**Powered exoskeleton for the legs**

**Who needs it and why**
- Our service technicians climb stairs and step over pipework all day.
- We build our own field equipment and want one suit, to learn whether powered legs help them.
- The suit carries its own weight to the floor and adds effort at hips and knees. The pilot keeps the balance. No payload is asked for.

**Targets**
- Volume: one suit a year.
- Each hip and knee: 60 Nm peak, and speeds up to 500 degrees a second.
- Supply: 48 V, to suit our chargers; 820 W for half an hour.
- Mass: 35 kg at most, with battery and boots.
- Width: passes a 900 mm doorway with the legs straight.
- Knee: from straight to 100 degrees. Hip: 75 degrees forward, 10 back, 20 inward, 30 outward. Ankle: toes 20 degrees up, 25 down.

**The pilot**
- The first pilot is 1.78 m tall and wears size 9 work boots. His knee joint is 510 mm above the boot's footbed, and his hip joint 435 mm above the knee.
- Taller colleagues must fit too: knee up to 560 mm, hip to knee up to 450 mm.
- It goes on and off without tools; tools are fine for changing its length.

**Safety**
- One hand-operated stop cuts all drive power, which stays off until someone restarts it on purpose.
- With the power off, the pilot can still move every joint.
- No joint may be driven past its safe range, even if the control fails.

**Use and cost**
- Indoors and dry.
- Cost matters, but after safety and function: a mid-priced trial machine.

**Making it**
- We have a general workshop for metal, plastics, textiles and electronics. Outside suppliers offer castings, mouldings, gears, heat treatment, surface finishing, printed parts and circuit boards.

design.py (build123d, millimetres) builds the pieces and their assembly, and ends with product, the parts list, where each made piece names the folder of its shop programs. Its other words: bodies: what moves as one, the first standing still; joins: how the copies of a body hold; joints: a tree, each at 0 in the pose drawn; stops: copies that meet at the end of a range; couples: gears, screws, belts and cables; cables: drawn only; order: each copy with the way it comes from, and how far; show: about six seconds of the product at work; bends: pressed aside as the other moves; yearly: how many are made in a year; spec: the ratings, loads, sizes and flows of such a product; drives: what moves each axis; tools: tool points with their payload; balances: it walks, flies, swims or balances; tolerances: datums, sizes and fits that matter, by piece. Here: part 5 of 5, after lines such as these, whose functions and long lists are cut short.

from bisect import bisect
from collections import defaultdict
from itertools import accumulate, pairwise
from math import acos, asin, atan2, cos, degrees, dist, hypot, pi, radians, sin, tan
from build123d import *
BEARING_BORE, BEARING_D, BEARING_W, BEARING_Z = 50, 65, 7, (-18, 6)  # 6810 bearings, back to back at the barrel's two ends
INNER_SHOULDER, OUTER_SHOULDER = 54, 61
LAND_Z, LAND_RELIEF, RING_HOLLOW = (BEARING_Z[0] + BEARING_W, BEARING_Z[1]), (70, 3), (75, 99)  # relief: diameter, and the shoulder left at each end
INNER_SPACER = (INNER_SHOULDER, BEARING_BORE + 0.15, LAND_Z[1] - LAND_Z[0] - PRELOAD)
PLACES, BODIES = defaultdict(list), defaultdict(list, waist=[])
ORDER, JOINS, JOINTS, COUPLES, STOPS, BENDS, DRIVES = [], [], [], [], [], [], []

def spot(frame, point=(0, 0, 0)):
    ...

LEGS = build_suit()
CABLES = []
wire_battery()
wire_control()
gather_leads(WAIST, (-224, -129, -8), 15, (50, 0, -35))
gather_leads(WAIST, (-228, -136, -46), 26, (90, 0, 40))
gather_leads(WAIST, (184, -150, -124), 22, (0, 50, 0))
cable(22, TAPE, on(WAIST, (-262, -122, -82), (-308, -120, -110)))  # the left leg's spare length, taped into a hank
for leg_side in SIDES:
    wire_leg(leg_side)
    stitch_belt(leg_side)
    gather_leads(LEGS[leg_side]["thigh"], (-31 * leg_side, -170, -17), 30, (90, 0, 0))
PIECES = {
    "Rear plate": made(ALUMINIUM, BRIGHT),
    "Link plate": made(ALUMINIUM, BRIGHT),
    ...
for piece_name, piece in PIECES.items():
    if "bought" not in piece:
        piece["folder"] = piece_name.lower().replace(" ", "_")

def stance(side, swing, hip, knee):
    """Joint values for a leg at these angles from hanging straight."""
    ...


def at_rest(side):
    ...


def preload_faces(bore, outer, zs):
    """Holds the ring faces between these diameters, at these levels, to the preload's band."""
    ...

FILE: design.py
product = {
    "name": "Lower-body powered exoskeleton",
    "yearly": 1,
    "pieces": PIECES,
    "bodies": dict(BODIES),
    "joins": JOINS,
    "joints": JOINTS,
    "stops": STOPS,
    "bends": BENDS,
    "couples": COUPLES,
    "drives": DRIVES,
    "cables": CABLES,
    "order": ORDER,
    "tolerances": {
        # Three pins are pressed into both sides of each planet stage, so each cheek is clamped on its carrier and one reamer goes through both
        "together": [["Output hub", "Carrier cheek"], ["Carrier", "Carrier cheek"]],
        # Spacer and land set the output bearings' preload
        "Inner spacer": preload_faces(INNER_SPACER[1], INNER_SPACER[0], [INNER_SPACER[2]]),
        "Bearing ring": preload_faces(OUTER_SHOULDER, BEARING_D, LAND_Z),
    },
    "tools": [{"on": f"Pad sole-{k + 1}", "at": spot(where), "payload_kg": 0} for k, where in enumerate(PLACES["Pad sole"])],
    "balances": True,  # it is the pilot who balances it
    "show": [
        {"move": {**stance(-1, 14, 72, 88), "left ankle.turn": -4}, "seconds": 0.9},
        {"move": {**stance(-1, 24, 52, 40), "left ankle.turn": -25}, "seconds": 0.7},
        {"move": {**at_rest(-1), "left ankle.turn": 0}, "seconds": 0.7},
        {"move": {**stance(1, -8, 62, 84), "right ankle.turn": 12}, "seconds": 1.0},
        {"move": {**stance(1, 8, 38, 24), "right ankle.turn": -8}, "seconds": 0.8},
        {"move": {**stance(1, -6, -2, 62), "right ankle.turn": 15}, "seconds": 0.9},
        {"move": {**at_rest(1), "right ankle.turn": 0}, "seconds": 0.8},
    ],
    "spec": {"grams": 26500, "volts": 48, "watts": 820, "run_hours": 0.5, "loads": [{"joint": drive["joint"], "newton_metres": drive["peak"]} for drive in DRIVES]},
}
